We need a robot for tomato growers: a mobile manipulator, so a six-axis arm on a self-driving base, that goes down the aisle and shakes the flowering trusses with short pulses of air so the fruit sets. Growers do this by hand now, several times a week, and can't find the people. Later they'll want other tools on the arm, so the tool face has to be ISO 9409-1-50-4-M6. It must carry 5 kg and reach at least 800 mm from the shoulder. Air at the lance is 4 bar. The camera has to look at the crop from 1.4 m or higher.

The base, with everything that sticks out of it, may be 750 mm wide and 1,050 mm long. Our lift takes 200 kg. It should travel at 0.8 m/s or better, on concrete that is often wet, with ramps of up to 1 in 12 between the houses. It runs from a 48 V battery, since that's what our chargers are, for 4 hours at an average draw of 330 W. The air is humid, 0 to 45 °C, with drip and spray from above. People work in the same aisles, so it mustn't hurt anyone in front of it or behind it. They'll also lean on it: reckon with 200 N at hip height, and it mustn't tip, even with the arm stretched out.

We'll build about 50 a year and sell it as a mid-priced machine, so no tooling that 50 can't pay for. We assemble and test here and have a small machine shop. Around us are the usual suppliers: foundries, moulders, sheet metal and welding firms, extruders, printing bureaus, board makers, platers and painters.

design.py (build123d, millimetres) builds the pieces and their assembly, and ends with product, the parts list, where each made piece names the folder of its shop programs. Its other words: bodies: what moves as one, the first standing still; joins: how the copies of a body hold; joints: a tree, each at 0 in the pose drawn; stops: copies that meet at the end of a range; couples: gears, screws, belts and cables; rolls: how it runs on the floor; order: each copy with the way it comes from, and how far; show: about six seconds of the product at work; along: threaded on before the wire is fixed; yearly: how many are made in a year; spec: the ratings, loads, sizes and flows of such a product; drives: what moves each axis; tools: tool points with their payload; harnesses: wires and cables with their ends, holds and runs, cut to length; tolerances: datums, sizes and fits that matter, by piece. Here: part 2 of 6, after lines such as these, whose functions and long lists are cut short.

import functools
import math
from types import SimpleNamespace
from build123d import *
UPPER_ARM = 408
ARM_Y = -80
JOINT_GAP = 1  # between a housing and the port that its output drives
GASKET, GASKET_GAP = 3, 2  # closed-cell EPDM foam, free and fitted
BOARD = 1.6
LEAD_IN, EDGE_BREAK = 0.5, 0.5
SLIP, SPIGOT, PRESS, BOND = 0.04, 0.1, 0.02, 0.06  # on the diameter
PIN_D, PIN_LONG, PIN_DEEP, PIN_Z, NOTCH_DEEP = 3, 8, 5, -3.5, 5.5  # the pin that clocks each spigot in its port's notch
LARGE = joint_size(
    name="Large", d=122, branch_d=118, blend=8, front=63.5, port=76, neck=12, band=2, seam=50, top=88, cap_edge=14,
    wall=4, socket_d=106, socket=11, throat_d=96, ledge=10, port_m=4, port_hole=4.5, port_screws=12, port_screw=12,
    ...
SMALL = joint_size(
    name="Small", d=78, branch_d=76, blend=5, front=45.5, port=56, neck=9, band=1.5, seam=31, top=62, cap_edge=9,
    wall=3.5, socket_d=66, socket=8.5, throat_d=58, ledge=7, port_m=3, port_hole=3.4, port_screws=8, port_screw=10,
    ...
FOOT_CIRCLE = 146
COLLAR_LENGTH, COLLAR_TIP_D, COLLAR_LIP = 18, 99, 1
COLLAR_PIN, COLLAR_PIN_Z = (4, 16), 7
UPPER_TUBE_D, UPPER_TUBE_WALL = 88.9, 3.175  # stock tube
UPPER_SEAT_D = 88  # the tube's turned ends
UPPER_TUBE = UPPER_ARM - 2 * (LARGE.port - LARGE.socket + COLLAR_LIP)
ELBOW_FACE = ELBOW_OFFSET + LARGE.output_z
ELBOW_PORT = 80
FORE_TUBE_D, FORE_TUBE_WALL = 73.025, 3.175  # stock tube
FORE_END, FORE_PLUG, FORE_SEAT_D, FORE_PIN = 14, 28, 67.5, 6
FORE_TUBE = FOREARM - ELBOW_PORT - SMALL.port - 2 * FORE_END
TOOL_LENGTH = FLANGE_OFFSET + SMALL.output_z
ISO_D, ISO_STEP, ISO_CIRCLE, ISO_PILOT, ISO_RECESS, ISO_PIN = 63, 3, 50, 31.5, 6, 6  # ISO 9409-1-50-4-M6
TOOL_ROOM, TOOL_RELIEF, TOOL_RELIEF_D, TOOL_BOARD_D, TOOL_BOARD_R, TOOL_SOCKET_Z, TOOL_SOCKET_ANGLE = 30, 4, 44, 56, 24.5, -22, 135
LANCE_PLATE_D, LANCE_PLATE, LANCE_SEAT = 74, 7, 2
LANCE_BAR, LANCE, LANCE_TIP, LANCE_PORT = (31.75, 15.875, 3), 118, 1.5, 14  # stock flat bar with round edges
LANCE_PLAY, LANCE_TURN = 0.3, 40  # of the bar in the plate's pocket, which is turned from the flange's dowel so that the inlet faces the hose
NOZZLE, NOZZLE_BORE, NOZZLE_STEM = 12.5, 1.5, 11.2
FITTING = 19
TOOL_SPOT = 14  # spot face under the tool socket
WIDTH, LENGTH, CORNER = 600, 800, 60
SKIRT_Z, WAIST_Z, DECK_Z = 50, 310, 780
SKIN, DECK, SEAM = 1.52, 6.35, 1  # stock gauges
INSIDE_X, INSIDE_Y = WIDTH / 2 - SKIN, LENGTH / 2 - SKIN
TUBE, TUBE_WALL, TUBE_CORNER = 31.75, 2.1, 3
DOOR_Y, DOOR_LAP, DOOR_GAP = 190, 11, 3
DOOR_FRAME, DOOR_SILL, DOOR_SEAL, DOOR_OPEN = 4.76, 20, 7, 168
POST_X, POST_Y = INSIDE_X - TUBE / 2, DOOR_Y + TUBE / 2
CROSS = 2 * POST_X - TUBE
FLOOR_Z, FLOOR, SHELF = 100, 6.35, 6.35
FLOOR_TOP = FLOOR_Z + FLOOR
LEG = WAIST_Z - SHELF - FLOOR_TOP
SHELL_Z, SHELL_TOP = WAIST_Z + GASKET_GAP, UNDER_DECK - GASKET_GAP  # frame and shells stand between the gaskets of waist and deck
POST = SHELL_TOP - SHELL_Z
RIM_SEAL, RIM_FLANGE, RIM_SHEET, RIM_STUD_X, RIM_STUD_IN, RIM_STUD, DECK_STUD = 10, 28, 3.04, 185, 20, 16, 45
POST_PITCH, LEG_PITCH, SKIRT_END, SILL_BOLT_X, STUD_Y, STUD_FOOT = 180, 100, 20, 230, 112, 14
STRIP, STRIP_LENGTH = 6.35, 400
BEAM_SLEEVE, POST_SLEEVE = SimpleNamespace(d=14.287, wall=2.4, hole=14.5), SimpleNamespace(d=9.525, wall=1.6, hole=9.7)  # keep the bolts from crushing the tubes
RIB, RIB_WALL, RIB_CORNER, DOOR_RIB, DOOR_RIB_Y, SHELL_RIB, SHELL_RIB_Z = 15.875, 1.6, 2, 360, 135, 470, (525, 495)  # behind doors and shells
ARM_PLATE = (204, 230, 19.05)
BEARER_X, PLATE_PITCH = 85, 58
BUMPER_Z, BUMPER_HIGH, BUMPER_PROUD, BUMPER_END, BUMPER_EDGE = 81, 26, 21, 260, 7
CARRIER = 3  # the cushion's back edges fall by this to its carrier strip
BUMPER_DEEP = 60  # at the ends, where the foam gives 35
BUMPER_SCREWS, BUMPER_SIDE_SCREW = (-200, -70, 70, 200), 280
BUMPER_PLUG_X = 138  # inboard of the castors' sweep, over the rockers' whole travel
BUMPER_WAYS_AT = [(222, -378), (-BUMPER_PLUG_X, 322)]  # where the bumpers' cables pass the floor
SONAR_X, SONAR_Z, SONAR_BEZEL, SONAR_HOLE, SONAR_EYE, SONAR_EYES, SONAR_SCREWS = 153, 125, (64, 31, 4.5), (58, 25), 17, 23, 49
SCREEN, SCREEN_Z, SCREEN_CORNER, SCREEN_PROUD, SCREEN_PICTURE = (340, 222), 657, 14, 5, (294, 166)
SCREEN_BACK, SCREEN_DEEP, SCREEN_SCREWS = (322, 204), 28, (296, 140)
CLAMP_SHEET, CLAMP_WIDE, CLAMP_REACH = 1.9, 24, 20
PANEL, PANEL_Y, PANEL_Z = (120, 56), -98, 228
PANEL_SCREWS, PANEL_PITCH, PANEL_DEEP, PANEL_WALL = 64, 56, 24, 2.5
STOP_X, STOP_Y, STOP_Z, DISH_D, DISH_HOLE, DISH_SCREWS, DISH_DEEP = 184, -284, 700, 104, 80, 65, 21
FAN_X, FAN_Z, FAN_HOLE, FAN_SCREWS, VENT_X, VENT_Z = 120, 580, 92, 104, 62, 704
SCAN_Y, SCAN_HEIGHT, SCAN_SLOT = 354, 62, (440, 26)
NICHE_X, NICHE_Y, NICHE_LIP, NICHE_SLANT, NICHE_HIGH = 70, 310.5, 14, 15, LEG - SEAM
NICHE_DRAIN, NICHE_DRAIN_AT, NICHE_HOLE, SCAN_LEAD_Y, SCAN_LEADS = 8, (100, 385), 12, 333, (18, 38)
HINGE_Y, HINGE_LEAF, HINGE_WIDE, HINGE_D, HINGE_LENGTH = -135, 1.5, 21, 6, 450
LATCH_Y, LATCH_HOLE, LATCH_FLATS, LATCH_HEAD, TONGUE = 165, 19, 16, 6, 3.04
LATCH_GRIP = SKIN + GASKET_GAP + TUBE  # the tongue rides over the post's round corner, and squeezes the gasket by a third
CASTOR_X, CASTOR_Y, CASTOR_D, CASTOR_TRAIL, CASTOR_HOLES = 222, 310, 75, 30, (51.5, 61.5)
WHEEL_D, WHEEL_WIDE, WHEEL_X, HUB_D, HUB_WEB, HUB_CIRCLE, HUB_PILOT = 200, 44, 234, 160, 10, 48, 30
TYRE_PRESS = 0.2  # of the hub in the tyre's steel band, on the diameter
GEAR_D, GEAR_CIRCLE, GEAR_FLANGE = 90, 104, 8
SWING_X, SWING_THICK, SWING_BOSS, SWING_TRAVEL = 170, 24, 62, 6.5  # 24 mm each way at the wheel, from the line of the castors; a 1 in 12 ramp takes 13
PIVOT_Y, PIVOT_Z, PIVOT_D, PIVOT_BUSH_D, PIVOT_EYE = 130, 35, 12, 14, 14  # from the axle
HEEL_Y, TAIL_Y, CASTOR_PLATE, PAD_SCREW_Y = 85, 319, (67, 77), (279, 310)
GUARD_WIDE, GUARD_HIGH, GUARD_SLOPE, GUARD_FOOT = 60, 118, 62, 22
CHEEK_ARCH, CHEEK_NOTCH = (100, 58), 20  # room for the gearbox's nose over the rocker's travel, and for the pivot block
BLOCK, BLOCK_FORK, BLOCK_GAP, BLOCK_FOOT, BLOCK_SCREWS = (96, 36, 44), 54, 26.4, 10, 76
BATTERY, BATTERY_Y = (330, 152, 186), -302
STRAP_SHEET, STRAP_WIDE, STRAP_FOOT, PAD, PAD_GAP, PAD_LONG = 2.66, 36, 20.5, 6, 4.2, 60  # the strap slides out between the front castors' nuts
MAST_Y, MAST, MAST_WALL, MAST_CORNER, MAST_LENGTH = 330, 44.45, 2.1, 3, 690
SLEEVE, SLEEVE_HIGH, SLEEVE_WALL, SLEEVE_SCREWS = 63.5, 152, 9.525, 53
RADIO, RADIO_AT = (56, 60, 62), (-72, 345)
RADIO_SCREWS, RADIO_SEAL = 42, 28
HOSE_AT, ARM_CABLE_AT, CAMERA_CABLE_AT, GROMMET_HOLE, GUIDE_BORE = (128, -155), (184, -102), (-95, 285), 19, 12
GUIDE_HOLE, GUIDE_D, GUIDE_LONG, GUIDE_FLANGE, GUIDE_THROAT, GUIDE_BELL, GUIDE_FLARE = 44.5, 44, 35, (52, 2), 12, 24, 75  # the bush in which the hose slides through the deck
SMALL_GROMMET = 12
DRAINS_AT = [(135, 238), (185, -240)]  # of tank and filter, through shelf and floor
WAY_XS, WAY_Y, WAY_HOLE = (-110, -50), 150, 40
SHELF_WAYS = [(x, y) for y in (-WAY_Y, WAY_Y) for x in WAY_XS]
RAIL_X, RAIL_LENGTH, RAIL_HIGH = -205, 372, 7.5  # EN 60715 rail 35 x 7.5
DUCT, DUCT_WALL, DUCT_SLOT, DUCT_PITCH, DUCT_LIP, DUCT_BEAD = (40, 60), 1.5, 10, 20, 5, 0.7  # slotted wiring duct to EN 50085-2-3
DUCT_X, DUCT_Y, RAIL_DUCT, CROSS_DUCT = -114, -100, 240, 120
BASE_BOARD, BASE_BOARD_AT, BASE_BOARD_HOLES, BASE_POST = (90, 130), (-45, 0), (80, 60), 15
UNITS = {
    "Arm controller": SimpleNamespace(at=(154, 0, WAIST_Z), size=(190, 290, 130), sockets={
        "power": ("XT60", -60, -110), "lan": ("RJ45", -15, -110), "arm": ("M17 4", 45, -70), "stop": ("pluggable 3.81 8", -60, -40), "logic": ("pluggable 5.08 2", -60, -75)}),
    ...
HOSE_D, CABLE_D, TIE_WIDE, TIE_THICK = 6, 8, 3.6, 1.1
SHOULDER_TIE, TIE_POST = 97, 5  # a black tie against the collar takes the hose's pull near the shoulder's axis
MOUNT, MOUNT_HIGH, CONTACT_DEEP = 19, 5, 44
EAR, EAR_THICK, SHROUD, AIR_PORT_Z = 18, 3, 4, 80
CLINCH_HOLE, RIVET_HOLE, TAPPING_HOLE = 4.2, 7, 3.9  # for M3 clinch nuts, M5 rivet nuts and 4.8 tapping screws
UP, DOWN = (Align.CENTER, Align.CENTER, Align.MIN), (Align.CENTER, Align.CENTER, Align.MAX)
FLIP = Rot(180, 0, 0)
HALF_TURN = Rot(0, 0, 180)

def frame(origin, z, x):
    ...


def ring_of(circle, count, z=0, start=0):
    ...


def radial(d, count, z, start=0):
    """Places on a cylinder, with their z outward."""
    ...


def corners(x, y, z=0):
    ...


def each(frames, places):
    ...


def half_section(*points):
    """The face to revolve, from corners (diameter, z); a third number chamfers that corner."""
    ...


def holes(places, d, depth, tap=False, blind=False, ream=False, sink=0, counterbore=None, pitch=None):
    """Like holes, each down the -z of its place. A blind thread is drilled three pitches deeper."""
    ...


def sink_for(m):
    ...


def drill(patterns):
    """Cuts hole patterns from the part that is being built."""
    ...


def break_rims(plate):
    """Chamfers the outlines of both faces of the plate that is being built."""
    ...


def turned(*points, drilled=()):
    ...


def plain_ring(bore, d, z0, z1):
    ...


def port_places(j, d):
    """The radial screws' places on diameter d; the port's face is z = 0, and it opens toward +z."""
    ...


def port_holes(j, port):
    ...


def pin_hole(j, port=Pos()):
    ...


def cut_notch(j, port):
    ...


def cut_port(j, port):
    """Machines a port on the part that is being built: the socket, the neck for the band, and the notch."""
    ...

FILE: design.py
COLLAR_PIN_PLACE = radial(LARGE.branch_d - 2, 1, COLLAR_PIN_Z)[0]


def collar_holes():
    return [holes(port_places(LARGE, LARGE.socket_d), LARGE.port_m, (LARGE.socket_d - UPPER_SEAT_D) / 2 + 0.5, tap=True), pin_hole(LARGE), holes([COLLAR_PIN_PLACE], *COLLAR_PIN, ream=True)]


@functools.cache
def make_upper_arm_collar():
    """The tapered end flange of the upper arm, bonded on its tube; a pin clocks it while the glue cures."""
    d, bore, lip = LARGE.socket_d - SPIGOT, UPPER_SEAT_D, UPPER_TUBE_D - 2 * UPPER_TUBE_WALL
    return turned((lip, -LARGE.socket), (d, -LARGE.socket, LEAD_IN), (d, JOINT_GAP), (LARGE.branch_d, JOINT_GAP), (LARGE.branch_d, 4), (LARGE.branch_d - 6, 11), (COLLAR_TIP_D, COLLAR_LENGTH),
                  (bore, COLLAR_LENGTH, LEAD_IN), (bore, COLLAR_LIP - LARGE.socket), (lip, COLLAR_LIP - LARGE.socket), drilled=collar_holes())


UPPER_FACE = UPPER_ARM / 2 - LARGE.port


def upper_tube_holes():
    return [holes([radial(UPPER_SEAT_D, 1, side * (UPPER_FACE - COLLAR_PIN_Z))[0] for side in (-1, 1)], COLLAR_PIN[0], UPPER_TUBE_WALL, ream=True)]


def make_upper_arm_tube():
    bore, seat, end, step = UPPER_TUBE_D - 2 * UPPER_TUBE_WALL, UPPER_SEAT_D - SPIGOT, UPPER_TUBE / 2, UPPER_FACE - COLLAR_LENGTH
    return turned((bore, -end), (seat, -end, LEAD_IN), (seat, -step), (UPPER_TUBE_D, LEAD_IN - step), (UPPER_TUBE_D, step - LEAD_IN), (seat, step), (seat, end, LEAD_IN), (bore, end), drilled=upper_tube_holes())


ELBOW_PORTS = [(LARGE, Pos(0, 0, ELBOW_FACE)), (SMALL, frame((ELBOW_PORT, 0, 0), (1, 0, 0), (0, 0, 1)))]
# The elbow's four control sections: (x, z) inside the bend, (x, z) outside it, and half the width
ELBOW_SKIN = [((59, 45), (-59, 45), 59), ((59, 41), (-59, -22), 59), ((63, 38), (-12, -38), 40), ((71, 38), (71, -38), 38)]
ELBOW_ROOM = [((48, 47), (-48, 47), 48), ((53, 36), (-61, -14), 57), ((60, 33), (-11, -37), 37), ((73, 29), (73, -29), 29)]


def elbow_body(rows):
    """A smooth bend of round sections, in two halves that meet at the parting."""
    halves = [Face.make_bezier_surface([[(a[0], 0, a[1]), (a[0], 2 * side * half, a[1]), (b[0], 2 * side * half, b[1]), (b[0], 0, b[1])] for a, b, half in rows], [[3, 1, 1, 3]] * len(rows))
              for side in (1, -1)]
    ends = [Face(Wire([face.edges().sort_by(Axis.Z)[-1] for face in halves])), Face(Wire([face.edges().sort_by(Axis.X)[-1] for face in halves]))]
    return Solid(Shell(halves + ends))


def make_elbow():
    necks = [port * turned((0, -j.neck), (j.neck_d, -j.neck), (j.neck_d, 0), (j.socket_d, 0, LEAD_IN), (j.socket_d, -j.socket), (0, -j.socket), drilled=[port_holes(j, Pos())]) for j, port in ELBOW_PORTS]
    with BuildPart() as elbow:
        add(elbow_body(ELBOW_SKIN))
        add(necks)
        add(elbow_body(ELBOW_ROOM), mode=Mode.SUBTRACT)
        for j, port in ELBOW_PORTS:
            cut_notch(j, port)
    return elbow.part


def forearm_pin(d, z=FORE_END + FORE_PLUG / 2):
    """The pins that clock both ends while their glue cures lie in one line, under the forearm."""
    return radial(d, 1, z, 90)[0]


def forearm_end_holes():
    return [holes(port_places(SMALL, SMALL.socket_d), SMALL.port_m, (SMALL.socket_d - SMALL.dish_d) / 2 + 0.5, tap=True), pin_hole(SMALL), holes([forearm_pin(FORE_SEAT_D)], PIN_D, 3.5, ream=True)]


@functools.cache
def make_forearm_end():
    d, plug, bead = SMALL.socket_d - SPIGOT, FORE_SEAT_D - SPIGOT, SMALL.branch_d - 0.5
    return turned((SMALL.dish_d, -SMALL.socket, 1), (d, -SMALL.socket, LEAD_IN), (d, JOINT_GAP), (bead, JOINT_GAP), (bead, JOINT_GAP + 1), (FORE_TUBE_D, JOINT_GAP + 3), (FORE_TUBE_D, FORE_END),
                  (plug, FORE_END), (plug, FORE_END + FORE_PLUG, LEAD_IN), (plug - 6, FORE_END + FORE_PLUG, LEAD_IN), (plug - 6, 6), (SMALL.dish_d, 0), drilled=forearm_end_holes())


def forearm_tube_holes():
    return [holes([forearm_pin(FORE_TUBE_D, side * (FORE_TUBE - FORE_PLUG) / 2) for side in (-1, 1)], PIN_D, FORE_TUBE_WALL, ream=True)]


def make_forearm_tube():
    bore, end, step = FORE_TUBE_D - 2 * FORE_TUBE_WALL, FORE_TUBE / 2, FORE_TUBE / 2 - FORE_PLUG - 1
    return turned((FORE_SEAT_D, -end), (FORE_TUBE_D, -end), (FORE_TUBE_D, end), (FORE_SEAT_D, end), (FORE_SEAT_D, step), (bore, step - LEAD_IN), (bore, LEAD_IN - step), (FORE_SEAT_D, -step),
                  drilled=forearm_tube_holes())


# ---------------------------------------------------------------- tool flange and air lance
TOOL_FACE = Pos(0, 0, -TOOL_LENGTH) * FLIP
TOOL_SOCKET = radial(SMALL.branch_d - 3, 1, TOOL_SOCKET_Z, TOOL_SOCKET_ANGLE)[0]


def tool_flange_holes():
    return [holes(each([TOOL_FACE], ring_of(ISO_CIRCLE, 4, 0, 45)), 6, 11, tap=True, blind=True), holes(each([TOOL_FACE], ring_of(ISO_CIRCLE, 1)), ISO_PIN, 6, ream=True, blind=True),
            holes(ring_of(2 * TOOL_BOARD_R, 4, -TOOL_ROOM), 2.5, 5.5, tap=True, blind=True), port_holes(SMALL, Pos()), holes([TOOL_SOCKET], 8, 8.5, tap=True, pitch=1)]


def make_tool_flange():
    d, step = SMALL.branch_d, ISO_STEP - TOOL_LENGTH
    with BuildPart() as flange:
        revolve(half_section((0, ISO_RECESS - TOOL_LENGTH), (ISO_PILOT, ISO_RECESS - TOOL_LENGTH), (ISO_PILOT, -TOOL_LENGTH, LEAD_IN), (ISO_D, -TOOL_LENGTH, LEAD_IN), (ISO_D, step), (d, step, 1.5), (d, 0),
                             (SMALL.throat_d, 0), (SMALL.throat_d, -TOOL_ROOM), (TOOL_RELIEF_D, -TOOL_ROOM), (TOOL_RELIEF_D, -TOOL_ROOM - TOOL_RELIEF), (0, -TOOL_ROOM - TOOL_RELIEF)), Axis.Z)
        cut_port(SMALL, Pos())
        with Locations(TOOL_SOCKET):
            Cylinder(TOOL_SPOT / 2, 5, align=UP, mode=Mode.SUBTRACT)
        drill(tool_flange_holes())
    return flange.part


def make_tool_board():
    with BuildPart() as board:
        Cylinder(TOOL_BOARD_D / 2, BOARD, align=UP)
        drill([holes(ring_of(2 * TOOL_BOARD_R, 4, BOARD), 2.7, BOARD)])
    return board.part


def make_tool_socket():
    with BuildPart() as socket:
        revolve(half_section((0, -7), (8, -7, 0.5), (8, 10, 0.5), (5.5, 10), (5.5, 4), (0, 4)), Axis.Z)
        with BuildSketch():
            RegularPolygon(5.5, 6, major_radius=False)
        extrude(amount=4)
    return socket.part


def lance_plate_holes():
    return [holes(ring_of(ISO_CIRCLE, 4, LANCE_PLATE, 45 + LANCE_TURN), 6.6, LANCE_PLATE, sink=sink_for(6)), holes(ring_of(ISO_CIRCLE, 1, LANCE_PLATE, LANCE_TURN), ISO_PIN + 0.2, LANCE_PLATE)]


def lance_plate_blank():
    pilot = 1 - ISO_RECESS
    return turned((8.5, LANCE_PLATE), (8.5, pilot + (sink_for(8) - 8.5) / 2), (sink_for(8), pilot), (ISO_PILOT - SLIP, pilot, LEAD_IN), (ISO_PILOT - SLIP, 0), (LANCE_PLATE_D, 0, LEAD_IN),
                  (LANCE_PLATE_D, LANCE_PLATE, 1))


def lance_section(z, play=0):
    wide, thick, corner = LANCE_BAR
    with BuildSketch(Plane.XY.offset(z)) as section:
        RectangleRounded(wide + play, thick + play, corner)
    return section.sketch


def make_lance_plate():
    """Its pocket places the lance and keeps it from turning."""
    with BuildPart() as plate:
        add(lance_plate_blank())
        extrude(lance_section(LANCE_PLATE, LANCE_PLAY), -LANCE_SEAT, mode=Mode.SUBTRACT)
        drill(lance_plate_holes())
    return plate.part


LANCE_INLET = radial(LANCE_BAR[1], 1, LANCE - LANCE_PORT, 90)[0]


def lance_holes():
    return [holes([FLIP], 8, 17, tap=True, blind=True), holes([Pos(0, 0, LANCE)], 5, LANCE_PORT + 4, blind=True), holes([Pos(0, 0, LANCE)], 6, 11, tap=True, blind=True),
            holes([LANCE_INLET], 5, 5, tap=True, blind=True)]


def make_lance():
    with BuildPart() as lance:
        extrude(lance_section(0), LANCE)
        chamfer(lance.edges().group_by(Axis.Z)[-1], LANCE_TIP)
        chamfer(lance.edges().group_by(Axis.Z)[0], LEAD_IN)
        drill(lance_holes())
    return lance.part


def make_nozzle():
    with BuildPart() as nozzle:
        revolve(half_section((2.5, -NOZZLE_STEM), (6, -NOZZLE_STEM, 0.6), (6, -2), (4.6, -2), (4.6, 0), (12, 0), (12, NOZZLE - 3.5), (10.6, NOZZLE - 1), (8, NOZZLE),
                             (NOZZLE_BORE, NOZZLE), (NOZZLE_BORE, 9.3), (2.5, 9)), Axis.Z)
        with Locations((0, 7, 0), (0, -7, 0)):
            Box(12, 4, NOZZLE, align=UP, mode=Mode.SUBTRACT)
    return nozzle.part


def eye_place(d, angle, slant, off):
    return Rot(0, 0, angle) * Pos((d + HOSE_D) / 2 + TIE_THICK + 0.2 + off, 0) * Rot(slant, 0, 0)


def make_hose_tie(d, angle, slant, off):
    """The strap is drawn tight round a link of diameter d; its swivel eye holds the hose."""
    with BuildPart() as tie:
        for place, bore in ((Pos(), d), (eye_place(d, angle, slant, off), HOSE_D)):
            add(place * plain_ring(bore, bore + 2 * TIE_THICK, -TIE_WIDE / 2, TIE_WIDE / 2))
        if off:
            with BuildSketch(Plane(radial(d + TIE_THICK, 1, 0, angle)[0])):
                Circle(TIE_POST / 2)
            extrude(amount=off + TIE_THICK / 2)
    return tie.part


def make_air_fitting():
    with BuildPart() as fitting:
        with BuildSketch():
            RegularPolygon(6, 6, major_radius=False)
        extrude(amount=4)
        revolve(half_section((0, -4), (5, -4, 0.4), (5, 0), (11.8, 0), (11.8, 16.5, 0.5), (8, 16.5), (8, 18), (11, 18), (11, FITTING), (0, FITTING)), Axis.Z)
        drill([holes([Pos(0, 0, FITTING)], 2.5, FITTING + 4, counterbore=(6, 17))])
    return fitting.part


# ---------------------------------------------------------------- chassis and cabinet frame
BOTH_WAYS = [Pos(), HALF_TURN]
CASTORS = each(corners(2 * CASTOR_X, 2 * CASTOR_Y, FLOOR_Z), [HALF_TURN])
BLOCKS = [Pos(0, PIVOT_Y, FLOOR_TOP) * turn * Pos(SWING_X, 0) for turn in BOTH_WAYS]
PIVOT_HEIGHT = WHEEL_D / 2 + PIVOT_Z - FLOOR_TOP
WELL_Y, SLOT_Y = SWING_BOSS + 12, WHEEL_D / 2 + 11
# A rocker's heel stops on the edge of the well, and its tail on the edge of the castor's window.
HEEL = round(PIVOT_HEIGHT * math.cos(math.radians(SWING_TRAVEL)) - (PIVOT_Y - WELL_Y) * math.sin(math.radians(SWING_TRAVEL)), 2)
WINDOW_Y = round(PIVOT_Y + (PIVOT_HEIGHT * math.cos(math.radians(SWING_TRAVEL)) - PIVOT_EYE) / math.sin(math.radians(SWING_TRAVEL)), 1)
PAD_INNER, PAD_OUTER = SWING_X - SWING_THICK / 2, CASTOR_X + CASTOR_PLATE[0] / 2 + 1
GUARD_ENDS = (-SLOT_Y - 1, PIVOT_Y + BLOCK[1] / 2 + 6)
GUARD_HOLES = (GUARD_ENDS[0] - GUARD_FOOT + 8, GUARD_ENDS[1] + GUARD_FOOT - 8)
GUARD_SCREWS = [Pos(side * WHEEL_X, y, FLOOR_TOP) for side in (1, -1) for y in GUARD_HOLES]
STRAP_SPAN = BATTERY[0] + 2
STRAP_SCREWS = each([Pos(0, -CASTOR_Y, FLOOR_TOP)], ring_of(STRAP_SPAN + 2 * STRAP_FOOT - 13, 2))
BATTERY_STOPS = each([Pos(0, BATTERY_Y, FLOOR_TOP)], corners(BATTERY[0] / 2, BATTERY[1] + 12))
SILL_BOLTS = corners(2 * SILL_BOLT_X, 2 * POST_Y)
RAIL = Pos(RAIL_X, 0, WAIST_Z)
RAIL_SCREWS = ring_of(RAIL_LENGTH - 16, 2, 0, 90)
BOARD_POSTS = [Pos(a * BASE_BOARD_HOLES[0] / 2, b * BASE_BOARD_HOLES[1]) for a in (-1, 1) for b in (-1, 0, 1)]
BUMPER_WAYS = [Pos(*at, FLOOR_TOP) for at in BUMPER_WAYS_AT]


def ear_places(unit, z=0):
    return corners(unit.size[0] + EAR + 4, unit.size[1] - 20, z)


def unit_screws(level):
    return [Pos(unit.at) * place for unit in UNITS.values() if unit.at[2] == level for place in ear_places(unit)]


def lowered(places, by):
    return each([Pos(0, 0, -by)], places)


def floor_holes():
    return [holes(each(lowered(CASTORS[::2], FLOOR_Z), corners(*CASTOR_HOLES, FLOOR)), 9, FLOOR), holes(each(lowered(BLOCKS, FLOOR_Z), ring_of(BLOCK_SCREWS, 2)), 9, FLOOR),
            holes(lowered(BATTERY_STOPS, FLOOR_Z), 6, FLOOR, tap=True),
            holes(lowered(STRAP_SCREWS + GUARD_SCREWS, FLOOR_Z), 5, FLOOR, tap=True), holes(lowered(unit_screws(FLOOR_TOP), FLOOR_Z), 4, FLOOR, tap=True)]


def make_floor_plate():
    window_end = CASTOR_Y + CASTOR_PLATE[1] / 2 + 10
    with BuildPart() as plate:
        with BuildSketch() as well:
            Rectangle(2 * WHEEL_X, 2 * WELL_Y)
            with GridLocations(2 * WHEEL_X, 0, 2, 1):
                Rectangle(WHEEL_WIDE + 18, 2 * SLOT_Y)
            fillet(well.vertices(), 5)
        wheel_well = extrude(amount=FLOOR, mode=Mode.PRIVATE)
        with BuildSketch():
            RectangleRounded(2 * INSIDE_X - 1, 2 * INSIDE_Y - 1, CORNER)
            with Locations((0, (WINDOW_Y + window_end) / 2)), GridLocations(PAD_INNER + PAD_OUTER, 0, 2, 1):
                RectangleRounded(PAD_OUTER - PAD_INNER + 12, window_end - WINDOW_Y, 5, mode=Mode.SUBTRACT)
            with Locations(*lowered(BUMPER_WAYS, FLOOR_TOP), *DRAINS_AT):
                Circle(SMALL_GROMMET / 2, mode=Mode.SUBTRACT)
            with Locations((0, NICHE_DRAIN_AT[1])), GridLocations(2 * NICHE_DRAIN_AT[0], 0, 2, 1):
                Circle(NICHE_DRAIN / 2, mode=Mode.SUBTRACT)
        extrude(amount=FLOOR)
        add(wheel_well, mode=Mode.SUBTRACT)
        drill(floor_holes())
    return plate.part


DUCTS = {"Rail duct": (Pos(DUCT_X, 0, WAIST_Z), RAIL_DUCT), "Cross duct": (Pos(DUCT_X + (DUCT[0] + CROSS_DUCT) / 2 + 2, DUCT_Y, WAIST_Z) * Rot(0, 0, 90), CROSS_DUCT)}


def duct_screws(length):
    return ring_of(length - 2 * DUCT_PITCH, 2, DUCT_WALL, 90)


DUCT_SCREWS = [place * screw for place, length in DUCTS.values() for screw in duct_screws(length)]


def shelf_holes():
    return [holes(lowered(unit_screws(WAIST_Z) + each([RAIL], RAIL_SCREWS) + lowered(DUCT_SCREWS, DUCT_WALL), WAIST_Z - SHELF), 4, SHELF, tap=True),
            holes(each([Pos(*BASE_BOARD_AT, SHELF)], BOARD_POSTS), 3, SHELF, tap=True)]


def make_shelf():
    with BuildPart() as shelf:
        with BuildSketch():
            RectangleRounded(2 * INSIDE_X - 1, 2 * INSIDE_Y - 1, CORNER)
            with Locations(*SHELF_WAYS):
                Circle(WAY_HOLE / 2, mode=Mode.SUBTRACT)
            with Locations(*DRAINS_AT):
                Circle(SMALL_GROMMET / 2, mode=Mode.SUBTRACT)
            with Locations(*SILL_BOLTS):
                Circle(4.75, mode=Mode.SUBTRACT)
        extrude(amount=SHELF)
        drill(shelf_holes())
    return shelf.part


def rivet_holes(heights):
    return [holes([radial(TUBE, 1, z)[0] for z in heights], RIVET_HOLE, TUBE_WALL, sink=RIVET_HOLE + 1)]


def sleeve_seats(sleeve, heights):
    """Holes in both walls of a frame tube, with a chamfer for the weld."""
    return [holes([place for z in heights for place in radial(TUBE, 2, z)], sleeve.hole, TUBE_WALL, sink=sleeve.hole + 2)]


PLATE_ROWS = [(k - 1.5) * PLATE_PITCH for k in range(4)]
POST_ROWS = (-POST_PITCH, 0, POST_PITCH)
PANEL_SEATS = [radial(TUBE, 1, PANEL_Y + side * PANEL_SCREWS / 2, 180)[0] for side in (-1, 1)]  # all four rails are drilled alike
FRAME_TUBES = {"Chassis leg": (LEG, rivet_holes((-LEG_PITCH / 2, LEG_PITCH / 2))),
               "Chassis rail": (2 * DOOR_Y, rivet_holes((-SKIRT_END, SKIRT_END)) + [holes(PANEL_SEATS, RIVET_HOLE, TUBE_WALL, sink=RIVET_HOLE + 1)]),
               "Cross tube": (CROSS, sleeve_seats(BEAM_SLEEVE, (-SILL_BOLT_X, SILL_BOLT_X))),
               "Cabinet post": (POST, sleeve_seats(POST_SLEEVE, POST_ROWS)),
               "Deck rail": (2 * DOOR_Y, sleeve_seats(BEAM_SLEEVE, (-STUD_Y, STUD_Y))),
               "Arm bearer": (2 * DOOR_Y, sleeve_seats(BEAM_SLEEVE, [ARM_Y + y for y in PLATE_ROWS]))}

def square_tube(side, wall, corner, z0, z1, drilled):
    with BuildPart() as tube:
        with BuildSketch(Plane.XY.offset(z0)):
            RectangleRounded(side, side, corner)
            if corner > wall:
                RectangleRounded(side - 2 * wall, side - 2 * wall, corner - wall, mode=Mode.SUBTRACT)
            else:
                Rectangle(side - 2 * wall, side - 2 * wall, mode=Mode.SUBTRACT)
        extrude(amount=z1 - z0)
        drill(drilled)
    return tube.part


@functools.cache
def make_frame_tube(name):
    length, drilled = FRAME_TUBES[name]
    return square_tube(TUBE, TUBE_WALL, TUBE_CORNER, -length / 2, length / 2, drilled)


def make_rib(length):
    return square_tube(RIB, RIB_WALL, RIB_CORNER, -length / 2, length / 2, [])


def make_crush_sleeve(size):
    return plain_ring(size.d - 2 * size.wall, size.d, -TUBE / 2, TUBE / 2)


PLATE_BOLTS = [Pos(x, y) for x in (-BEARER_X, BEARER_X) for y in PLATE_ROWS]


def arm_plate_holes():
    top = ARM_PLATE[2]
    return [holes(each([Pos(0, 0, top)], PLATE_BOLTS), 9, top, counterbore=(15, 9)), holes(ring_of(FOOT_CIRCLE, 4, top, 45), 8, top, tap=True),
            holes(ring_of(FOOT_CIRCLE, 2, top, 90), 6, top, ream=True)]


def make_arm_plate():
    with BuildPart() as plate:
        Box(*ARM_PLATE, align=UP)
        drill(arm_plate_holes())
    return plate.part


# ---------------------------------------------------------------- wheel drives and castors
TAIL_SCREWS = [Pos(y, PIVOT_Z + PIVOT_EYE) * Rot(-90, 0, 0) for y in PAD_SCREW_Y]


def swing_arm_holes():
    top = SWING_THICK / 2
    return [holes(ring_of(GEAR_CIRCLE, 6, top), 6, SWING_THICK, tap=True), holes([Pos(PIVOT_Y, PIVOT_Z, top)], PIVOT_BUSH_D, SWING_THICK, ream=True),
            holes(TAIL_SCREWS, 9, 2 * PIVOT_EYE)]


def swing_arm_outline():
    with BuildSketch() as outline:
        Circle(SWING_BOSS)
        with Locations((0, PIVOT_Z)):
            Polygon((0, -HEEL), (HEEL_Y, -HEEL), (HEEL_Y + 20, -PIVOT_EYE), (TAIL_Y, -PIVOT_EYE), (TAIL_Y, PIVOT_EYE), (0, PIVOT_EYE), align=None)
        fillet([v for v in outline.vertices() if v.X < SWING_BOSS and v.Y > 1 or HEEL_Y + 1 < v.X < PIVOT_Y], 8.5)
        Circle(GEAR_D / 2, mode=Mode.SUBTRACT)
    return outline.sketch


@functools.cache
def make_swing_arm():
    """A rocker that shares its pivot's load between a driven wheel and a castor. Either face takes the motor, so both sides pivot on one line."""
    with BuildPart() as arm:
        extrude(swing_arm_outline(), SWING_THICK / 2, both=True)
        break_rims(arm)
        drill(swing_arm_holes())
        chamfer([e for e in arm.edges().filter_by(GeomType.CIRCLE) if round(2 * e.radius, 2) in (GEAR_D, PIVOT_BUSH_D)], LEAD_IN)
    return arm.part


CASTOR_PAD = WHEEL_D / 2 + PIVOT_Z - PIVOT_EYE - FLOOR_Z


def castor_pad_holes():
    return [holes(corners(*CASTOR_HOLES, CASTOR_PAD) + [Pos(SWING_X - CASTOR_X, y - CASTOR_Y, CASTOR_PAD) for y in PAD_SCREW_Y], 8, CASTOR_PAD, tap=True)]


@functools.cache
def make_castor_pad():
    with BuildPart() as pad:
        with Locations(((PAD_INNER + PAD_OUTER) / 2 - CASTOR_X, 0)):
            Box(PAD_OUTER - PAD_INNER, CASTOR_PLATE[1] + 3, CASTOR_PAD, align=UP)
        drill(castor_pad_holes())
    return pad.part


PIVOT = frame((-BLOCK_FORK / 2, 0, PIVOT_HEIGHT), (-1, 0, 0), (0, 1, 0))


def pivot_block_holes():
    return [holes(ring_of(BLOCK_SCREWS, 2, BLOCK_FOOT), 9, BLOCK_FOOT), holes([PIVOT], PIVOT_D, BLOCK_FORK, ream=True, sink=PIVOT_D + 1)]


@functools.cache
def make_pivot_block():
    with BuildPart() as block:
        Box(BLOCK[0], BLOCK[1], BLOCK_FOOT, align=UP)
        Box(BLOCK_FORK, BLOCK[1], BLOCK[2], align=UP)
        with Locations((0, 0, BLOCK_FOOT)):
            Box(BLOCK_GAP, BLOCK[1], BLOCK[2], align=UP, mode=Mode.SUBTRACT)
        drill(pivot_block_holes())
    return block.part


CLIP_Z = -BLOCK_FORK - 0.3


def centre_hole(z):
    return [(0, z + 2.5), (2.9, z)]


@functools.cache
def make_pivot_pin():
    d, end = PIVOT_D - SLIP, CLIP_Z - 4
    return turned(*centre_hole(end), (d, end, 0.8), (d, CLIP_Z - 1.15), (9, CLIP_Z - 1.15), (9, CLIP_Z), (d, CLIP_Z), (d, 0), (18, 0), (18, 4, LEAD_IN), (0, 4))


@functools.cache
def make_pivot_clip():
    with BuildPart() as clip:
        with BuildSketch():
            Circle(9.25)
            Circle(4.5, mode=Mode.SUBTRACT)
            Rectangle(10, 7.6, align=(Align.MIN, Align.CENTER), mode=Mode.SUBTRACT)
        extrude(amount=1.1)
    return clip.part


@functools.cache
def make_pivot_bush():
    return turned((PIVOT_D + 0.04, -8), (PIVOT_BUSH_D, -8, 0.4), (PIVOT_BUSH_D, 0), (20, 0), (20, 1), (PIVOT_D + 0.04, 1))


MOTOR_SOCKET = Pos(0, 42, -150) * Rot(-90, 0, 0)
HUB_Z = WHEEL_X - WHEEL_WIDE / 2 - SWING_X - SWING_THICK / 2


@functools.cache
def make_wheel_motor():
    with BuildPart() as motor:
        revolve(half_section((0, -45), (GEAR_D - SLIP, -45, 2), (GEAR_D - SLIP, 0), (118, 0), (118, GEAR_FLANGE, 1), (GEAR_D, GEAR_FLANGE), (GEAR_D, HUB_Z - 6, 1), (64, HUB_Z - 6), (64, 4), (0, 4)), Axis.Z)
        with BuildSketch(Plane.XY.offset(-45)) as case:
            Rectangle(60, 60)
            chamfer(case.vertices(), 6)
        extrude(amount=-130)
        with Locations(MOTOR_SOCKET):
            Box(20, 20, 13, align=DOWN)
        add_sockets([("M17 9", MOTOR_SOCKET)])
        drill([holes(ring_of(GEAR_CIRCLE, 6, GEAR_FLANGE), 6.6, GEAR_FLANGE)])
    return motor.part


@functools.cache
def make_wheel_motor_output():
    return turned((0, 4.4), (63, 4.4), (63, HUB_Z, LEAD_IN), (HUB_PILOT - SLIP, HUB_Z), (HUB_PILOT - SLIP, HUB_Z + 6, LEAD_IN), (0, HUB_Z + 6), drilled=[holes(ring_of(HUB_CIRCLE, 6, HUB_Z), 6, 12)])


def hub_holes():
    return [holes(ring_of(HUB_CIRCLE, 6, HUB_WEB), 6.6, HUB_WEB)]


@functools.cache
def make_wheel_hub():
    """The web is the inner face, so that the wheel slips off its pilot and drops through the floor plate."""
    d, rim = HUB_D + TYRE_PRESS, HUB_D - 14
    return turned((HUB_PILOT, 0, LEAD_IN), (HUB_D + 6, 0), (HUB_D + 6, 2), (d, 2), (d, WHEEL_WIDE, 1), (rim, WHEEL_WIDE, 1), (rim, HUB_WEB), (HUB_PILOT, HUB_WEB), drilled=hub_holes())


@functools.cache
def make_tyre():
    with BuildPart() as tyre:
        with Locations((0, 0, 2)):
            Cylinder(WHEEL_D / 2, WHEEL_WIDE - 2, align=UP)
        fillet(tyre.edges().filter_by(GeomType.CIRCLE), 5)
        Hole(HUB_D / 2)
    return tyre.part


CASTOR_AXLE = frame((0, CASTOR_TRAIL, CASTOR_D / 2 - FLOOR_Z), (1, 0, 0), (0, 1, 0))
CASTOR_SHEET = 2.5


@functools.cache
def make_castor_plate():
    with BuildPart() as plate:
        with BuildSketch():
            RectangleRounded(*CASTOR_PLATE, 6)
        extrude(amount=-CASTOR_SHEET)
        revolve(half_section((0, -1), (36, -1), (46, -6.6), (10, -6.6), (10, -14.2), (15, -14.2), (10, -16.6), (0, -16.6)), Axis.Z)
        drill([holes(corners(*CASTOR_HOLES), 8.6, CASTOR_SHEET)])
    return plate.part


@functools.cache
def make_castor_fork():
    with BuildPart() as fork:
        with BuildSketch(Plane.YZ) as side:
            Polygon((-25, -11.5), (CASTOR_TRAIL - 4, -76), (CASTOR_TRAIL + 16, -72), (25, -11.5), align=None)
            fillet(side.vertices().sort_by(Axis.Y)[:2], 8)
        extrude(amount=18.5, both=True)
        with Locations((0, 0, -14)):
            Box(32, 2 * CASTOR_D, CASTOR_D, align=DOWN, mode=Mode.SUBTRACT)
        revolve(half_section((0, -11.5), (50, -11.5), (46, -6.8), (0, -6.8)), Axis.Z)
        drill([holes([Pos()], 10.2, 15)])
        with Locations(CASTOR_AXLE):
            Cylinder(4, 46)
    return fork.part


@functools.cache
def make_castor_wheel():
    return turned((8.2, -15.8), (18, -15.8), (18, -5), (52, -5), (52, -12.5), (CASTOR_D, -12.5, 3), (CASTOR_D, 12.5, 3), (52, 12.5), (52, 5), (18, 5), (18, 15.8), (8.2, 15.8))


def bent_strip(path, sheet, wide, drilled):
    """A strip along its middle line, bent at an inner radius of one thickness."""
    with BuildPart() as strip:
        with BuildSketch():
            with BuildLine():
                FilletPolyline(*path, radius=1.5 * sheet)
            trace(line_width=sheet)
        extrude(amount=wide / 2, both=True)
        drill(drilled)
    return strip.part


def guard_path():
    (front, rear), low = GUARD_ENDS, SKIN / 2
    return [(front - GUARD_FOOT, low), (front, low), (front, GUARD_HIGH - GUARD_SLOPE), (front + GUARD_SLOPE, GUARD_HIGH), (rear, GUARD_HIGH), (rear, low), (rear + GUARD_FOOT, low)]


@functools.cache
def make_mudguard():
    return bent_strip(guard_path(), SKIN, GUARD_WIDE, [holes([Pos(y, SKIN) * Rot(-90, 0, 0) for y in GUARD_HOLES], 6.5, SKIN)])


@functools.cache
def make_mudguard_cheek():
    """Its edge lies on the mudguard's middle line, which leaves a corner for the weld."""
    outline = [(y, z if z > SKIN else 0) for y, z in guard_path()[1:-1]]
    with BuildPart() as cheek:
        with BuildSketch() as plate:
            Polygon(*outline[::-1], align=None)
            fillet(plate.vertices().filter_by(lambda v: v.Y > SKIN), 1.5 * SKIN)
            SlotOverall(2 * CHEEK_ARCH[1], CHEEK_ARCH[0], rotation=90, mode=Mode.SUBTRACT)
            with Locations((PIVOT_Y - BLOCK[1] / 2 - 2, 0)):
                Rectangle(2 * BLOCK[1], 2 * CHEEK_NOTCH, align=(Align.MIN, Align.CENTER), mode=Mode.SUBTRACT)
        extrude(amount=SKIN / 2, both=True)
    return cheek.part


def niche_path():
    lip, y = WIDTH / 2 - CORNER - NICHE_LIP, INSIDE_Y - GASKET_GAP - SKIN / 2
    half = [(NICHE_X, NICHE_Y), (NICHE_X, y - (lip - NICHE_X) * math.tan(math.radians(NICHE_SLANT))), (lip, y), (lip + NICHE_LIP, y)]
    return [(-x, y) for x, y in half[::-1]] + half


NICHE_WAYS = [frame((-NICHE_X - SKIN / 2, SCAN_LEAD_Y, z - NICHE_HIGH / 2), (-1, 0, 0), (0, 1, 0)) for z in SCAN_LEADS]


def make_scanner_niche():
    """Walls the scanner and its slot off from the battery bay; what comes in drains through the floor. A bead of sealant closes it under the shelf."""
    return bent_strip(niche_path(), SKIN, NICHE_HIGH, [holes(NICHE_WAYS, NICHE_HOLE, SKIN)])


@functools.cache
def make_niche_gasket():
    with BuildPart() as gasket:
        Box(RIM_SEAL, NICHE_HIGH, GASKET, align=UP)
    return gasket.part


def strap_path():
    x, low, high = (STRAP_SPAN + STRAP_SHEET) / 2, STRAP_SHEET / 2, BATTERY[2] + PAD_GAP + STRAP_SHEET / 2
    return [(-x - STRAP_FOOT, low), (-x, low), (-x, high), (x, high), (x, low), (x + STRAP_FOOT, low)]


def make_battery_strap():
    return bent_strip(strap_path(), STRAP_SHEET, STRAP_WIDE, [holes([Pos(p.position.X, STRAP_SHEET) * Rot(-90, 0, 0) for p in STRAP_SCREWS], 6, STRAP_SHEET)])


def make_battery_pad():
    with BuildPart() as pad:
        Box(PAD_LONG, STRAP_WIDE, PAD, align=UP)
    return pad.part


CHARGE_PORT, BATTERY_SOCKET, BMS_SOCKET = (frame((-BATTERY[0] / 2 - SHROUD, 45, z), (-1, 0, 0), (0, 0, 1)) for z in (66, 112, 148))  # in reach once the front skirt is off


def make_battery():
    with BuildPart() as battery:
        Box(*BATTERY, align=UP)
        fillet(battery.edges().filter_by(Axis.Z), 8)
        add_sockets([("SB50", BATTERY_SOCKET), ("Deutsch 2", CHARGE_PORT)])
        add_m8_socket(BMS_SOCKET)
    return battery.part


# ---------------------------------------------------------------- skirts, shells, doors and deck
def on_front(x, z):
    return frame((x, -LENGTH / 2, z), (0, -1, 0), (1, 0, 0))


def on_side(side, y, z):
    return frame((side * WIDTH / 2, y, z), (side, 0, 0), (0, side, 0))


def wrap_section(end, inner, outer):
    """A band round the body's front and its two corners, between two offsets from the skin, that ends at y = -end."""
    with BuildSketch() as band:
        RectangleRounded(WIDTH + 2 * outer, LENGTH + 2 * outer, CORNER + outer)
        RectangleRounded(WIDTH + 2 * inner, LENGTH + 2 * inner, CORNER + inner, mode=Mode.SUBTRACT)
        split(bisect_by=Plane.XZ.offset(end))
    return band.sketch


def wrap(end, z0, z1, windows=(), drilled=()):
    """A sheet with two rolled corners. Windows are (place, width, height, corner); its origin lies at its lower edge."""
    # The cut edges of skirts, shells and doors are deburred to 0.3 on a brushing machine, and drawn square
    with BuildPart() as sheet:
        extrude(wrap_section(end, -SKIN, 0), z1 - z0)
        for place, *size in windows:
            with BuildSketch(Plane(Pos(0, 0, -z0) * place)):
                RectangleRounded(*size)
            extrude(amount=-SKIN, mode=Mode.SUBTRACT)
        drill([holes(lowered(places, z0), d, SKIN) for places, d in drilled])
    return sheet.part


LEG_Z = FLOOR_TOP + LEG / 2
RAIL_LEVELS = (FLOOR_TOP + TUBE / 2, WAIST_Z - SHELF - TUBE / 2)
SKIRT_SCREWS = [on_side(s, y, z) for s in (-1, 1) for y, z in [(-POST_Y, LEG_Z - LEG_PITCH / 2), (-POST_Y, LEG_Z + LEG_PITCH / 2), *[(-SKIRT_END, z) for z in RAIL_LEVELS]]]
BUMPER_PLACES = [on_front(x, BUMPER_Z) for x in BUMPER_SCREWS] + [on_side(s, -BUMPER_SIDE_SCREW, BUMPER_Z) for s in (-1, 1)]
SONARS = [on_front(x, SONAR_Z) for x in (-SONAR_X, SONAR_X)]
SWITCH_PANEL = on_side(-1, PANEL_Y, PANEL_Z)
SKIRT_HOLES = [(SKIRT_SCREWS, 6.5), (BUMPER_PLACES, 6), ([on_front(BUMPER_PLUG_X, BUMPER_Z)], 12)]
SCREEN_PLACE = on_front(0, SCREEN_Z)
REAR_STOP, SIDE_STOP = on_front(STOP_X, STOP_Z), on_side(1, STOP_Y, STOP_Z)
FANS, VENTS = ([on_front(side * x, z) for side in (1, -1)] for x, z in ((FAN_X, FAN_Z), (VENT_X, VENT_Z)))
DISH_HOLES, FAN_HOLES = corners(DISH_SCREWS, DISH_SCREWS), corners(FAN_SCREWS, FAN_SCREWS)
FRONT_NUTS, REAR_NUTS = each([SIDE_STOP], DISH_HOLES), each([REAR_STOP], DISH_HOLES) + each(FANS + VENTS, FAN_HOLES)
SKIRT_END_Y, FRONT_END_Y, REAR_END_Y = SEAM / 2, HINGE_WIDE + SEAM - HINGE_Y, DOOR_Y + DOOR_LAP + DOOR_GAP


def make_front_skirt():
    return wrap(SKIRT_END_Y, SKIRT_Z, WAIST_Z, [(place, *SONAR_HOLE, 6) for place in SONARS] + [(SWITCH_PANEL, *PANEL, 6)], SKIRT_HOLES)


def make_rear_skirt():
    return wrap(SKIRT_END_Y, SKIRT_Z, WAIST_Z, [(on_front(0, FLOOR_TOP + SCAN_HEIGHT), *SCAN_SLOT, 8)], SKIRT_HOLES)


def make_front_shell():
    return wrap(FRONT_END_Y, SHELL_Z, SHELL_TOP, [(SCREEN_PLACE, SCREEN_BACK[0] + 1, SCREEN_BACK[1] + 1, 6)], [([SIDE_STOP], DISH_HOLE), (FRONT_NUTS, CLINCH_HOLE)])


def make_rear_shell():
    windows = [(place, FAN_HOLE, FAN_HOLE, 4) for place in FANS + VENTS]
    return wrap(REAR_END_Y, SHELL_Z, SHELL_TOP, windows, [([REAR_STOP], DISH_HOLE), (REAR_NUTS, CLINCH_HOLE)])


RIM_STUD_PLACES = [Pos(side * RIM_STUD_X, RIM_STUD_IN - LENGTH / 2) for side in (-1, 1)]


def shell_rim(wide, studs=()):
    """A flat band that is welded into a shell's edge, from post to post."""
    with BuildPart() as rim:
        extrude(wrap_section(DOOR_Y + TUBE + SEAM / 2, -SKIN - wide, -SKIN), RIM_SHEET)
        drill([holes([place * Pos(0, 0, RIM_SHEET)], 9, RIM_SHEET) for place in studs])
    return rim.part


@functools.cache
def make_shell_flange():
    """The deck is drawn down on it. It also stiffens the strip above the screen."""
    return shell_rim(RIM_FLANGE, RIM_STUD_PLACES)


@functools.cache
def make_shell_foot():
    return shell_rim(RIM_SEAL)


@functools.cache
def make_rim_gasket():
    """Flush with the skin, so that water finds no ledge."""
    with BuildPart() as gasket:
        with BuildSketch():
            RectangleRounded(WIDTH, LENGTH, CORNER)
            RectangleRounded(WIDTH - 2 * RIM_SEAL, LENGTH - 2 * RIM_SEAL, CORNER - RIM_SEAL, mode=Mode.SUBTRACT)
        extrude(amount=GASKET)
    return gasket.part


def strip_holes():
    return [holes([Pos(0, y, STRIP) for y in POST_ROWS], 5, STRIP, tap=True)]


@functools.cache
def make_shell_strip():
    with BuildPart() as strip:
        Box(TUBE, STRIP_LENGTH, STRIP, align=UP)
        drill(strip_holes())
    return strip.part


DOOR_SEAT = -SKIN - GASKET_GAP
DOOR_EDGES = (HINGE_Y + HINGE_D / 2 + 1, DOOR_Y + DOOR_LAP)
DOOR_MIDDLE, DOOR_WIDE = sum(DOOR_EDGES) / 2, DOOR_EDGES[1] - DOOR_EDGES[0]
HINGE = frame((HINGE_Y, 0, DOOR_SEAT + HINGE_D / 2), (0, -1, 0), (1, 0, 0))
HINGE_SCREWS = [Pos(HINGE_Y + HINGE_WIDE - 5, (k - 1.5) * HINGE_LENGTH / 4) for k in range(4)]
STILE_SCREWS = [Pos(HINGE_Y - HINGE_WIDE + 9, (k - 2) * HINGE_LENGTH / 5, DOOR_SEAT) for k in range(5)]


def door_frame_holes():
    return [holes(lowered(STILE_SCREWS, DOOR_SEAT - DOOR_FRAME / 2), 3, DOOR_FRAME, tap=True)]


@functools.cache
def make_door_frame():
    """Stile and sill, welded flush between the posts; the rear post and the deck rail close the gasket's seat."""
    stile, low, top = DOOR_EDGES[0] + DOOR_SEAL, -POST / 2, POST / 2 - TUBE
    with BuildPart() as plate:
        with BuildSketch():
            Polygon((-DOOR_Y, low), (DOOR_Y, low), (DOOR_Y, low + DOOR_SILL), (stile, low + DOOR_SILL), (stile, top), (-DOOR_Y, top), align=None)
        extrude(amount=DOOR_FRAME / 2, both=True)
        drill(door_frame_holes())
    return plate.part


@functools.cache
def make_door_gasket():
    wide, high = DOOR_WIDE, POST - 2 * TUBE_CORNER
    with BuildPart() as gasket:
        with BuildSketch():
            RectangleRounded(wide, high, 2)
            RectangleRounded(wide - 2 * DOOR_SEAL, high - 2 * DOOR_SEAL, 2, mode=Mode.SUBTRACT)
        extrude(amount=GASKET)
    return gasket.part


def door_holes():
    return [holes(HINGE_SCREWS, CLINCH_HOLE, SKIN)]


@functools.cache
def make_door():
    with BuildSketch() as double_d:
        Circle(LATCH_HOLE / 2 + 0.25)
        Rectangle(LATCH_FLATS + 0.5, 2 * LATCH_HOLE, mode=Mode.INTERSECT)
    with BuildPart() as door:
        with BuildSketch():
            with Locations((DOOR_MIDDLE, 0)):
                RectangleRounded(DOOR_WIDE, POST, 2)
            with Locations((LATCH_Y, 0)):
                add(double_d.sketch, mode=Mode.SUBTRACT)
        extrude(amount=-SKIN)
        drill(door_holes())
    return door.part


@functools.cache
def make_hinge_leaf(moving):
    """One leaf of the continuous hinge, about its pin; the fixed one carries the pin."""
    knuckle, r = HINGE_LENGTH / 12, HINGE_D / 2
    with BuildPart() as leaf:
        with BuildSketch():
            Circle(r - 0.2)
            if moving:
                with Locations((0, -DOOR_SEAT - r)):
                    Rectangle(HINGE_WIDE, HINGE_LEAF, align=Align.MIN)
            else:
                with Locations((-HINGE_WIDE, -r)):
                    Rectangle(HINGE_WIDE, HINGE_LEAF, align=Align.MIN)
        extrude(amount=HINGE_LENGTH / 2, both=True)
        with Locations(*[(0, 0, (k - 5.5) * knuckle) for k in range(moving, 12, 2)]):
            Cylinder(r + 0.7, knuckle + 0.3, mode=Mode.SUBTRACT)
        Cylinder(1.55 if moving else 1.5, HINGE_LENGTH, mode=Mode.SUBTRACT if moving else Mode.ADD)
        drill([holes(each([HINGE.inverse() * Pos(0, 0, HINGE_LEAF)], HINGE_SCREWS if moving else STILE_SCREWS), 3.6, HINGE_LEAF)])
    return leaf.part


@functools.cache
def make_latch_body():
    """Its waisted head is the door's finger pull."""
    with BuildPart() as body:
        revolve(half_section((10.2, 0.3 - LATCH_GRIP), (LATCH_HOLE, 0.3 - LATCH_GRIP, 0.6), (LATCH_HOLE, 0), (24, 0), (24, 1), (22, 3), (27, LATCH_HEAD - 1.5), (27, LATCH_HEAD, 0.6), (15.2, LATCH_HEAD),
                             (15.2, -4), (10.2, -4)), Axis.Z)
        with GridLocations(LATCH_FLATS + 4, 0, 2, 1):
            Box(4, LATCH_HOLE, LATCH_GRIP, align=DOWN, mode=Mode.SUBTRACT)
    return body.part


@functools.cache
def make_latch_spindle():
    with BuildPart() as spindle:
        revolve(half_section((0, -LATCH_GRIP), (10, -LATCH_GRIP), (10, -3.8), (15, -3.8), (15, LATCH_HEAD), (0, LATCH_HEAD)), Axis.Z)
        with Locations((0, 0, -LATCH_GRIP)):
            Box(7, 7, 2.8, align=DOWN)
        with Locations((0, 0, LATCH_HEAD)):
            Box(11, 2, 3, align=DOWN, mode=Mode.SUBTRACT)
        drill([holes([Pos(0, 0, -LATCH_GRIP - 2.8) * FLIP], 5, 10)])
    return spindle.part


@functools.cache
def make_latch_tongue():
    with BuildPart() as tongue:
        with BuildSketch(Plane.XY.offset(-LATCH_GRIP)):
            with Locations((15, 0)):
                SlotCenterToCenter(30, 18)
            Rectangle(7.1, 7.1, mode=Mode.SUBTRACT)
        extrude(amount=-TONGUE)
    return tongue.part


@functools.cache
def make_panel_nut():
    with BuildPart() as nut:
        with BuildSketch():
            RegularPolygon(12, 6, major_radius=False)
            Circle(LATCH_HOLE / 2, mode=Mode.SUBTRACT)
        extrude(amount=-4)
    return nut.part


DECK_WAYS = [Pos(*at, DECK_Z) for at in (HOSE_AT, ARM_CABLE_AT, CAMERA_CABLE_AT)]
SLEEVE_PLACES = corners(SLEEVE_SCREWS, SLEEVE_SCREWS)


def deck_blank():
    with BuildPart() as deck:
        with BuildSketch():
            RectangleRounded(WIDTH, LENGTH, CORNER)
            for places, d in (([HOSE_AT], GUIDE_HOLE), (lowered(DECK_WAYS[1:], DECK_Z), GROMMET_HOLE), (each([Pos(0, ARM_Y)], ring_of(FOOT_CIRCLE, 4, 0, 45) + ring_of(FOOT_CIRCLE, 2, 0, 90)), 10),
                              (each([Pos(0, MAST_Y)], SLEEVE_PLACES) + each([Pos(*RADIO_AT)], ring_of(RADIO_SCREWS, 2)), 6.6), ([Pos(*RADIO_AT)], 22)):
                with Locations(*places):
                    Circle(d / 2, mode=Mode.SUBTRACT)
        extrude(amount=DECK)
    return deck.part


def make_deck():
    with BuildPart() as deck:
        add(deck_blank())
        break_rims(deck)
    return deck.part


@functools.cache
def make_deck_stud(length):
    """Its foot is the stop that sets the squeeze of the deck's gasket."""
    return turned((0, -GASKET_GAP - length), (6, -GASKET_GAP - length, 0.6), (6, -GASKET_GAP), (STUD_FOOT, -GASKET_GAP), (STUD_FOOT, 0), (0, 0))


BUMPER_SOCKET = on_front(BUMPER_PLUG_X, 0) * Pos(0, 0, -SHROUD) * FLIP


@functools.cache
def make_bumper():
    """A foam cushion on a carrier strip. It is slim along the sides, and swells round the corners to its full depth."""
    with BuildPart() as bumper:
        with BuildSketch():
            RectangleRounded(WIDTH + 2 * BUMPER_PROUD, LENGTH + 2 * BUMPER_DEEP, CORNER + BUMPER_DEEP)
        extrude(amount=BUMPER_HIGH / 2, both=True)
        fillet(bumper.edges().filter_by(Plane.XY), BUMPER_EDGE)
        with BuildSketch():
            RectangleRounded(WIDTH, LENGTH, CORNER)
        extrude(amount=BUMPER_HIGH / 2, both=True, mode=Mode.SUBTRACT)
        chamfer(bumper.edges(Select.LAST).filter_by(Plane.XY), CARRIER)
        split(bisect_by=Plane.XZ.offset(BUMPER_END))
        drill([holes([p * FLIP for p in lowered(BUMPER_PLACES, BUMPER_Z)], 5, 10)])
        add_m8_socket(BUMPER_SOCKET)
    return bumper.part


# ---------------------------------------------------------------- fittings in the skin
@functools.cache
def make_sonar_bezel():
    with BuildPart() as bezel:
        with BuildSketch():
            RectangleRounded(*SONAR_BEZEL[:2], 9)
        extrude(amount=SONAR_BEZEL[2])
        chamfer(bezel.edges().group_by(Axis.Z)[-1], 1.5)
        with BuildSketch():
            RectangleRounded(SONAR_HOLE[0] - 0.6, SONAR_HOLE[1] - 0.6, 6)
        extrude(amount=0.3 - SKIN)
        drill([holes(ring_of(SONAR_EYES, 2, SONAR_BEZEL[2]), SONAR_EYE + 0.6, 7), holes([p * FLIP for p in ring_of(SONAR_SCREWS, 2, 0.3 - SKIN)], 1.75, 4.8)])
    return bezel.part


SONAR_SOCKET = frame((0, 13 + SHROUD, -9), (0, 1, 0), (1, 0, 0))


@functools.cache
def make_sonar():
    with BuildPart() as sonar:
        with BuildSketch(Plane.XY.offset(-SKIN)):
            RectangleRounded(64, 30, 5)
        extrude(amount=-2)
        with Locations((0, 0, -SKIN)):
            Box(42, 26, 12, align=DOWN)
            with GridLocations(SONAR_EYES, 0, 2, 1):
                Cylinder(SONAR_EYE / 2, SKIN + 5, align=UP)
        drill([holes(ring_of(SONAR_SCREWS, 2, -SKIN), 2.6, 2), holes(ring_of(SONAR_EYES, 2, 5), 8, 3, sink=11)])
        add_m8_socket(SONAR_SOCKET)
    return sonar.part


SCREEN_CLAMPS = [Pos(0, y) * turn * Pos(SCREEN_SCREWS[0] / 2, 0, -SCREEN_DEEP) for turn in BOTH_WAYS for y in (-SCREEN_SCREWS[1] / 2, SCREEN_SCREWS[1] / 2)]
SCREEN_SOCKET = Pos(-110, -50, -SCREEN_DEEP - SHROUD) * FLIP


def make_screen():
    with BuildPart() as case:
        with BuildSketch(Plane.XY.offset(GASKET_GAP)):
            RectangleRounded(*SCREEN, SCREEN_CORNER)
        extrude(amount=SCREEN_PROUD - GASKET_GAP)
        with BuildSketch(Plane.XY.offset(GASKET_GAP)):
            RectangleRounded(*SCREEN_BACK, 6)
        extrude(amount=-SCREEN_DEEP - GASKET_GAP)
        with BuildSketch(Plane.XY.offset(SCREEN_PROUD)):
            RectangleRounded(SCREEN[0] - 4, SCREEN[1] - 4, SCREEN_CORNER - 2)
        extrude(amount=-1.5, mode=Mode.SUBTRACT)
        drill([holes([p * FLIP for p in SCREEN_CLAMPS], 4, 8)])
        add_sockets([("USB-C", SCREEN_SOCKET)])
    return case.part


def make_screen_border():
    with BuildPart() as glass:
        with BuildSketch(Plane.XY.offset(SCREEN_PROUD)):
            RectangleRounded(SCREEN[0] - 4, SCREEN[1] - 4, SCREEN_CORNER - 2)
            Rectangle(*SCREEN_PICTURE, mode=Mode.SUBTRACT)
        extrude(amount=-1.5)
    return glass.part


def make_screen_panel():
    with BuildPart() as panel:
        with Locations((0, 0, SCREEN_PROUD - 1.5)):
            Box(*SCREEN_PICTURE, 0.7, align=UP)  # the touch film lies below the bezel
    return panel.part


def make_screen_gasket():
    with BuildPart() as gasket:
        with BuildSketch():
            RectangleRounded(SCREEN[0] - 2, SCREEN[1] - 2, SCREEN_CORNER - 1)
            RectangleRounded(SCREEN_BACK[0] + 1, SCREEN_BACK[1] + 1, 6, mode=Mode.SUBTRACT)
        extrude(amount=GASKET)
    return gasket.part


def clamp_path():
    return [(-10, -CLAMP_SHEET / 2), (CLAMP_REACH, -CLAMP_SHEET / 2), (CLAMP_REACH, SCREEN_DEEP - SKIN)]


@functools.cache
def make_screen_clamp():
    return bent_strip(clamp_path(), CLAMP_SHEET, CLAMP_WIDE, [holes([Rot(-90, 0, 0)], 4.5, CLAMP_SHEET)])


ISOLATOR, CHARGER = (Pos(side * PANEL_PITCH / 2, 0, -PANEL_DEEP) for side in (1, -1))
PANEL_FOOT = 4
PANEL_HOLES = [Pos(side * PANEL_SCREWS / 2, RAIL_LEVELS[1] - PANEL_Z, -SKIN - TUBE - PANEL_FOOT) * FLIP for side in (-1, 1)]


def make_switch_panel():
    """A cup behind the skirt's window. It hangs on the chassis rail, so the skirt comes off without it."""
    wide, back = PANEL_SCREWS + 20, -SKIN - TUBE - PANEL_FOOT
    with BuildPart() as panel:
        with BuildSketch(Plane.XY.offset(-PANEL_DEEP - PANEL_WALL)):
            RectangleRounded(PANEL[0] + 2 * PANEL_WALL, PANEL[1] + 2 * PANEL_WALL, 6 + PANEL_WALL)
        extrude(amount=PANEL_DEEP + PANEL_WALL - SKIN - 1)
        with Locations((0, PANEL[1] / 2 - PANEL_WALL, back)):
            Box(wide, 2 * PANEL_WALL, -back - PANEL_DEEP, align=(Align.CENTER, Align.MIN, Align.MIN))
            Box(wide, RAIL_LEVELS[1] - PANEL_Z - PANEL[1] / 2 + 12, PANEL_FOOT, align=(Align.CENTER, Align.MIN, Align.MIN))
        with BuildSketch(Plane.XY.offset(-PANEL_DEEP)):
            RectangleRounded(*PANEL, 6)
        extrude(amount=PANEL_DEEP, mode=Mode.SUBTRACT)
        drill([holes(PANEL_HOLES, 5.8, PANEL_FOOT), holes([ISOLATOR], 22.5, PANEL_WALL), holes([CHARGER], LATCH_HOLE + 0.5, PANEL_WALL)])
        with Locations(ISOLATOR * Pos(0, 11)):
            Box(3.4, 4, PANEL_WALL, align=DOWN, mode=Mode.SUBTRACT)  # key notch of IEC 60947-5-1
    return panel.part


def make_isolator_knob():
    with BuildPart() as knob:
        revolve(half_section((0, -14), (22, -14, 0.8), (22, 0), (36, 0), (36, 8, 2), (0, 8)), Axis.Z)
        with BuildSketch():
            SlotOverall(34, 9, rotation=90)
        extrude(amount=20)
        with Locations((0, 11)):
            Box(2.8, 3, 2, align=DOWN)
    return knob.part


@functools.cache
def make_contact_block(size):
    with BuildPart() as block:
        Cylinder(14.5, 6, align=DOWN)
        with Locations((0, 0, -6)):
            Box(size, size, CONTACT_DEEP - 6, align=DOWN)
        chamfer(block.edges().filter_by(Axis.Z).filter_by(lambda e: e.length > 20), 3)
        drill([holes([Pos()], 22, 14)])
    return block.part


def make_charge_socket():
    return turned((0, -20), (LATCH_HOLE, -20, 0.6), (LATCH_HOLE, 0), (27, 0), (27, 3, 0.6), (22, 3), (22, 12, 0.6), (17, 12), (17, 2), (0, 2))
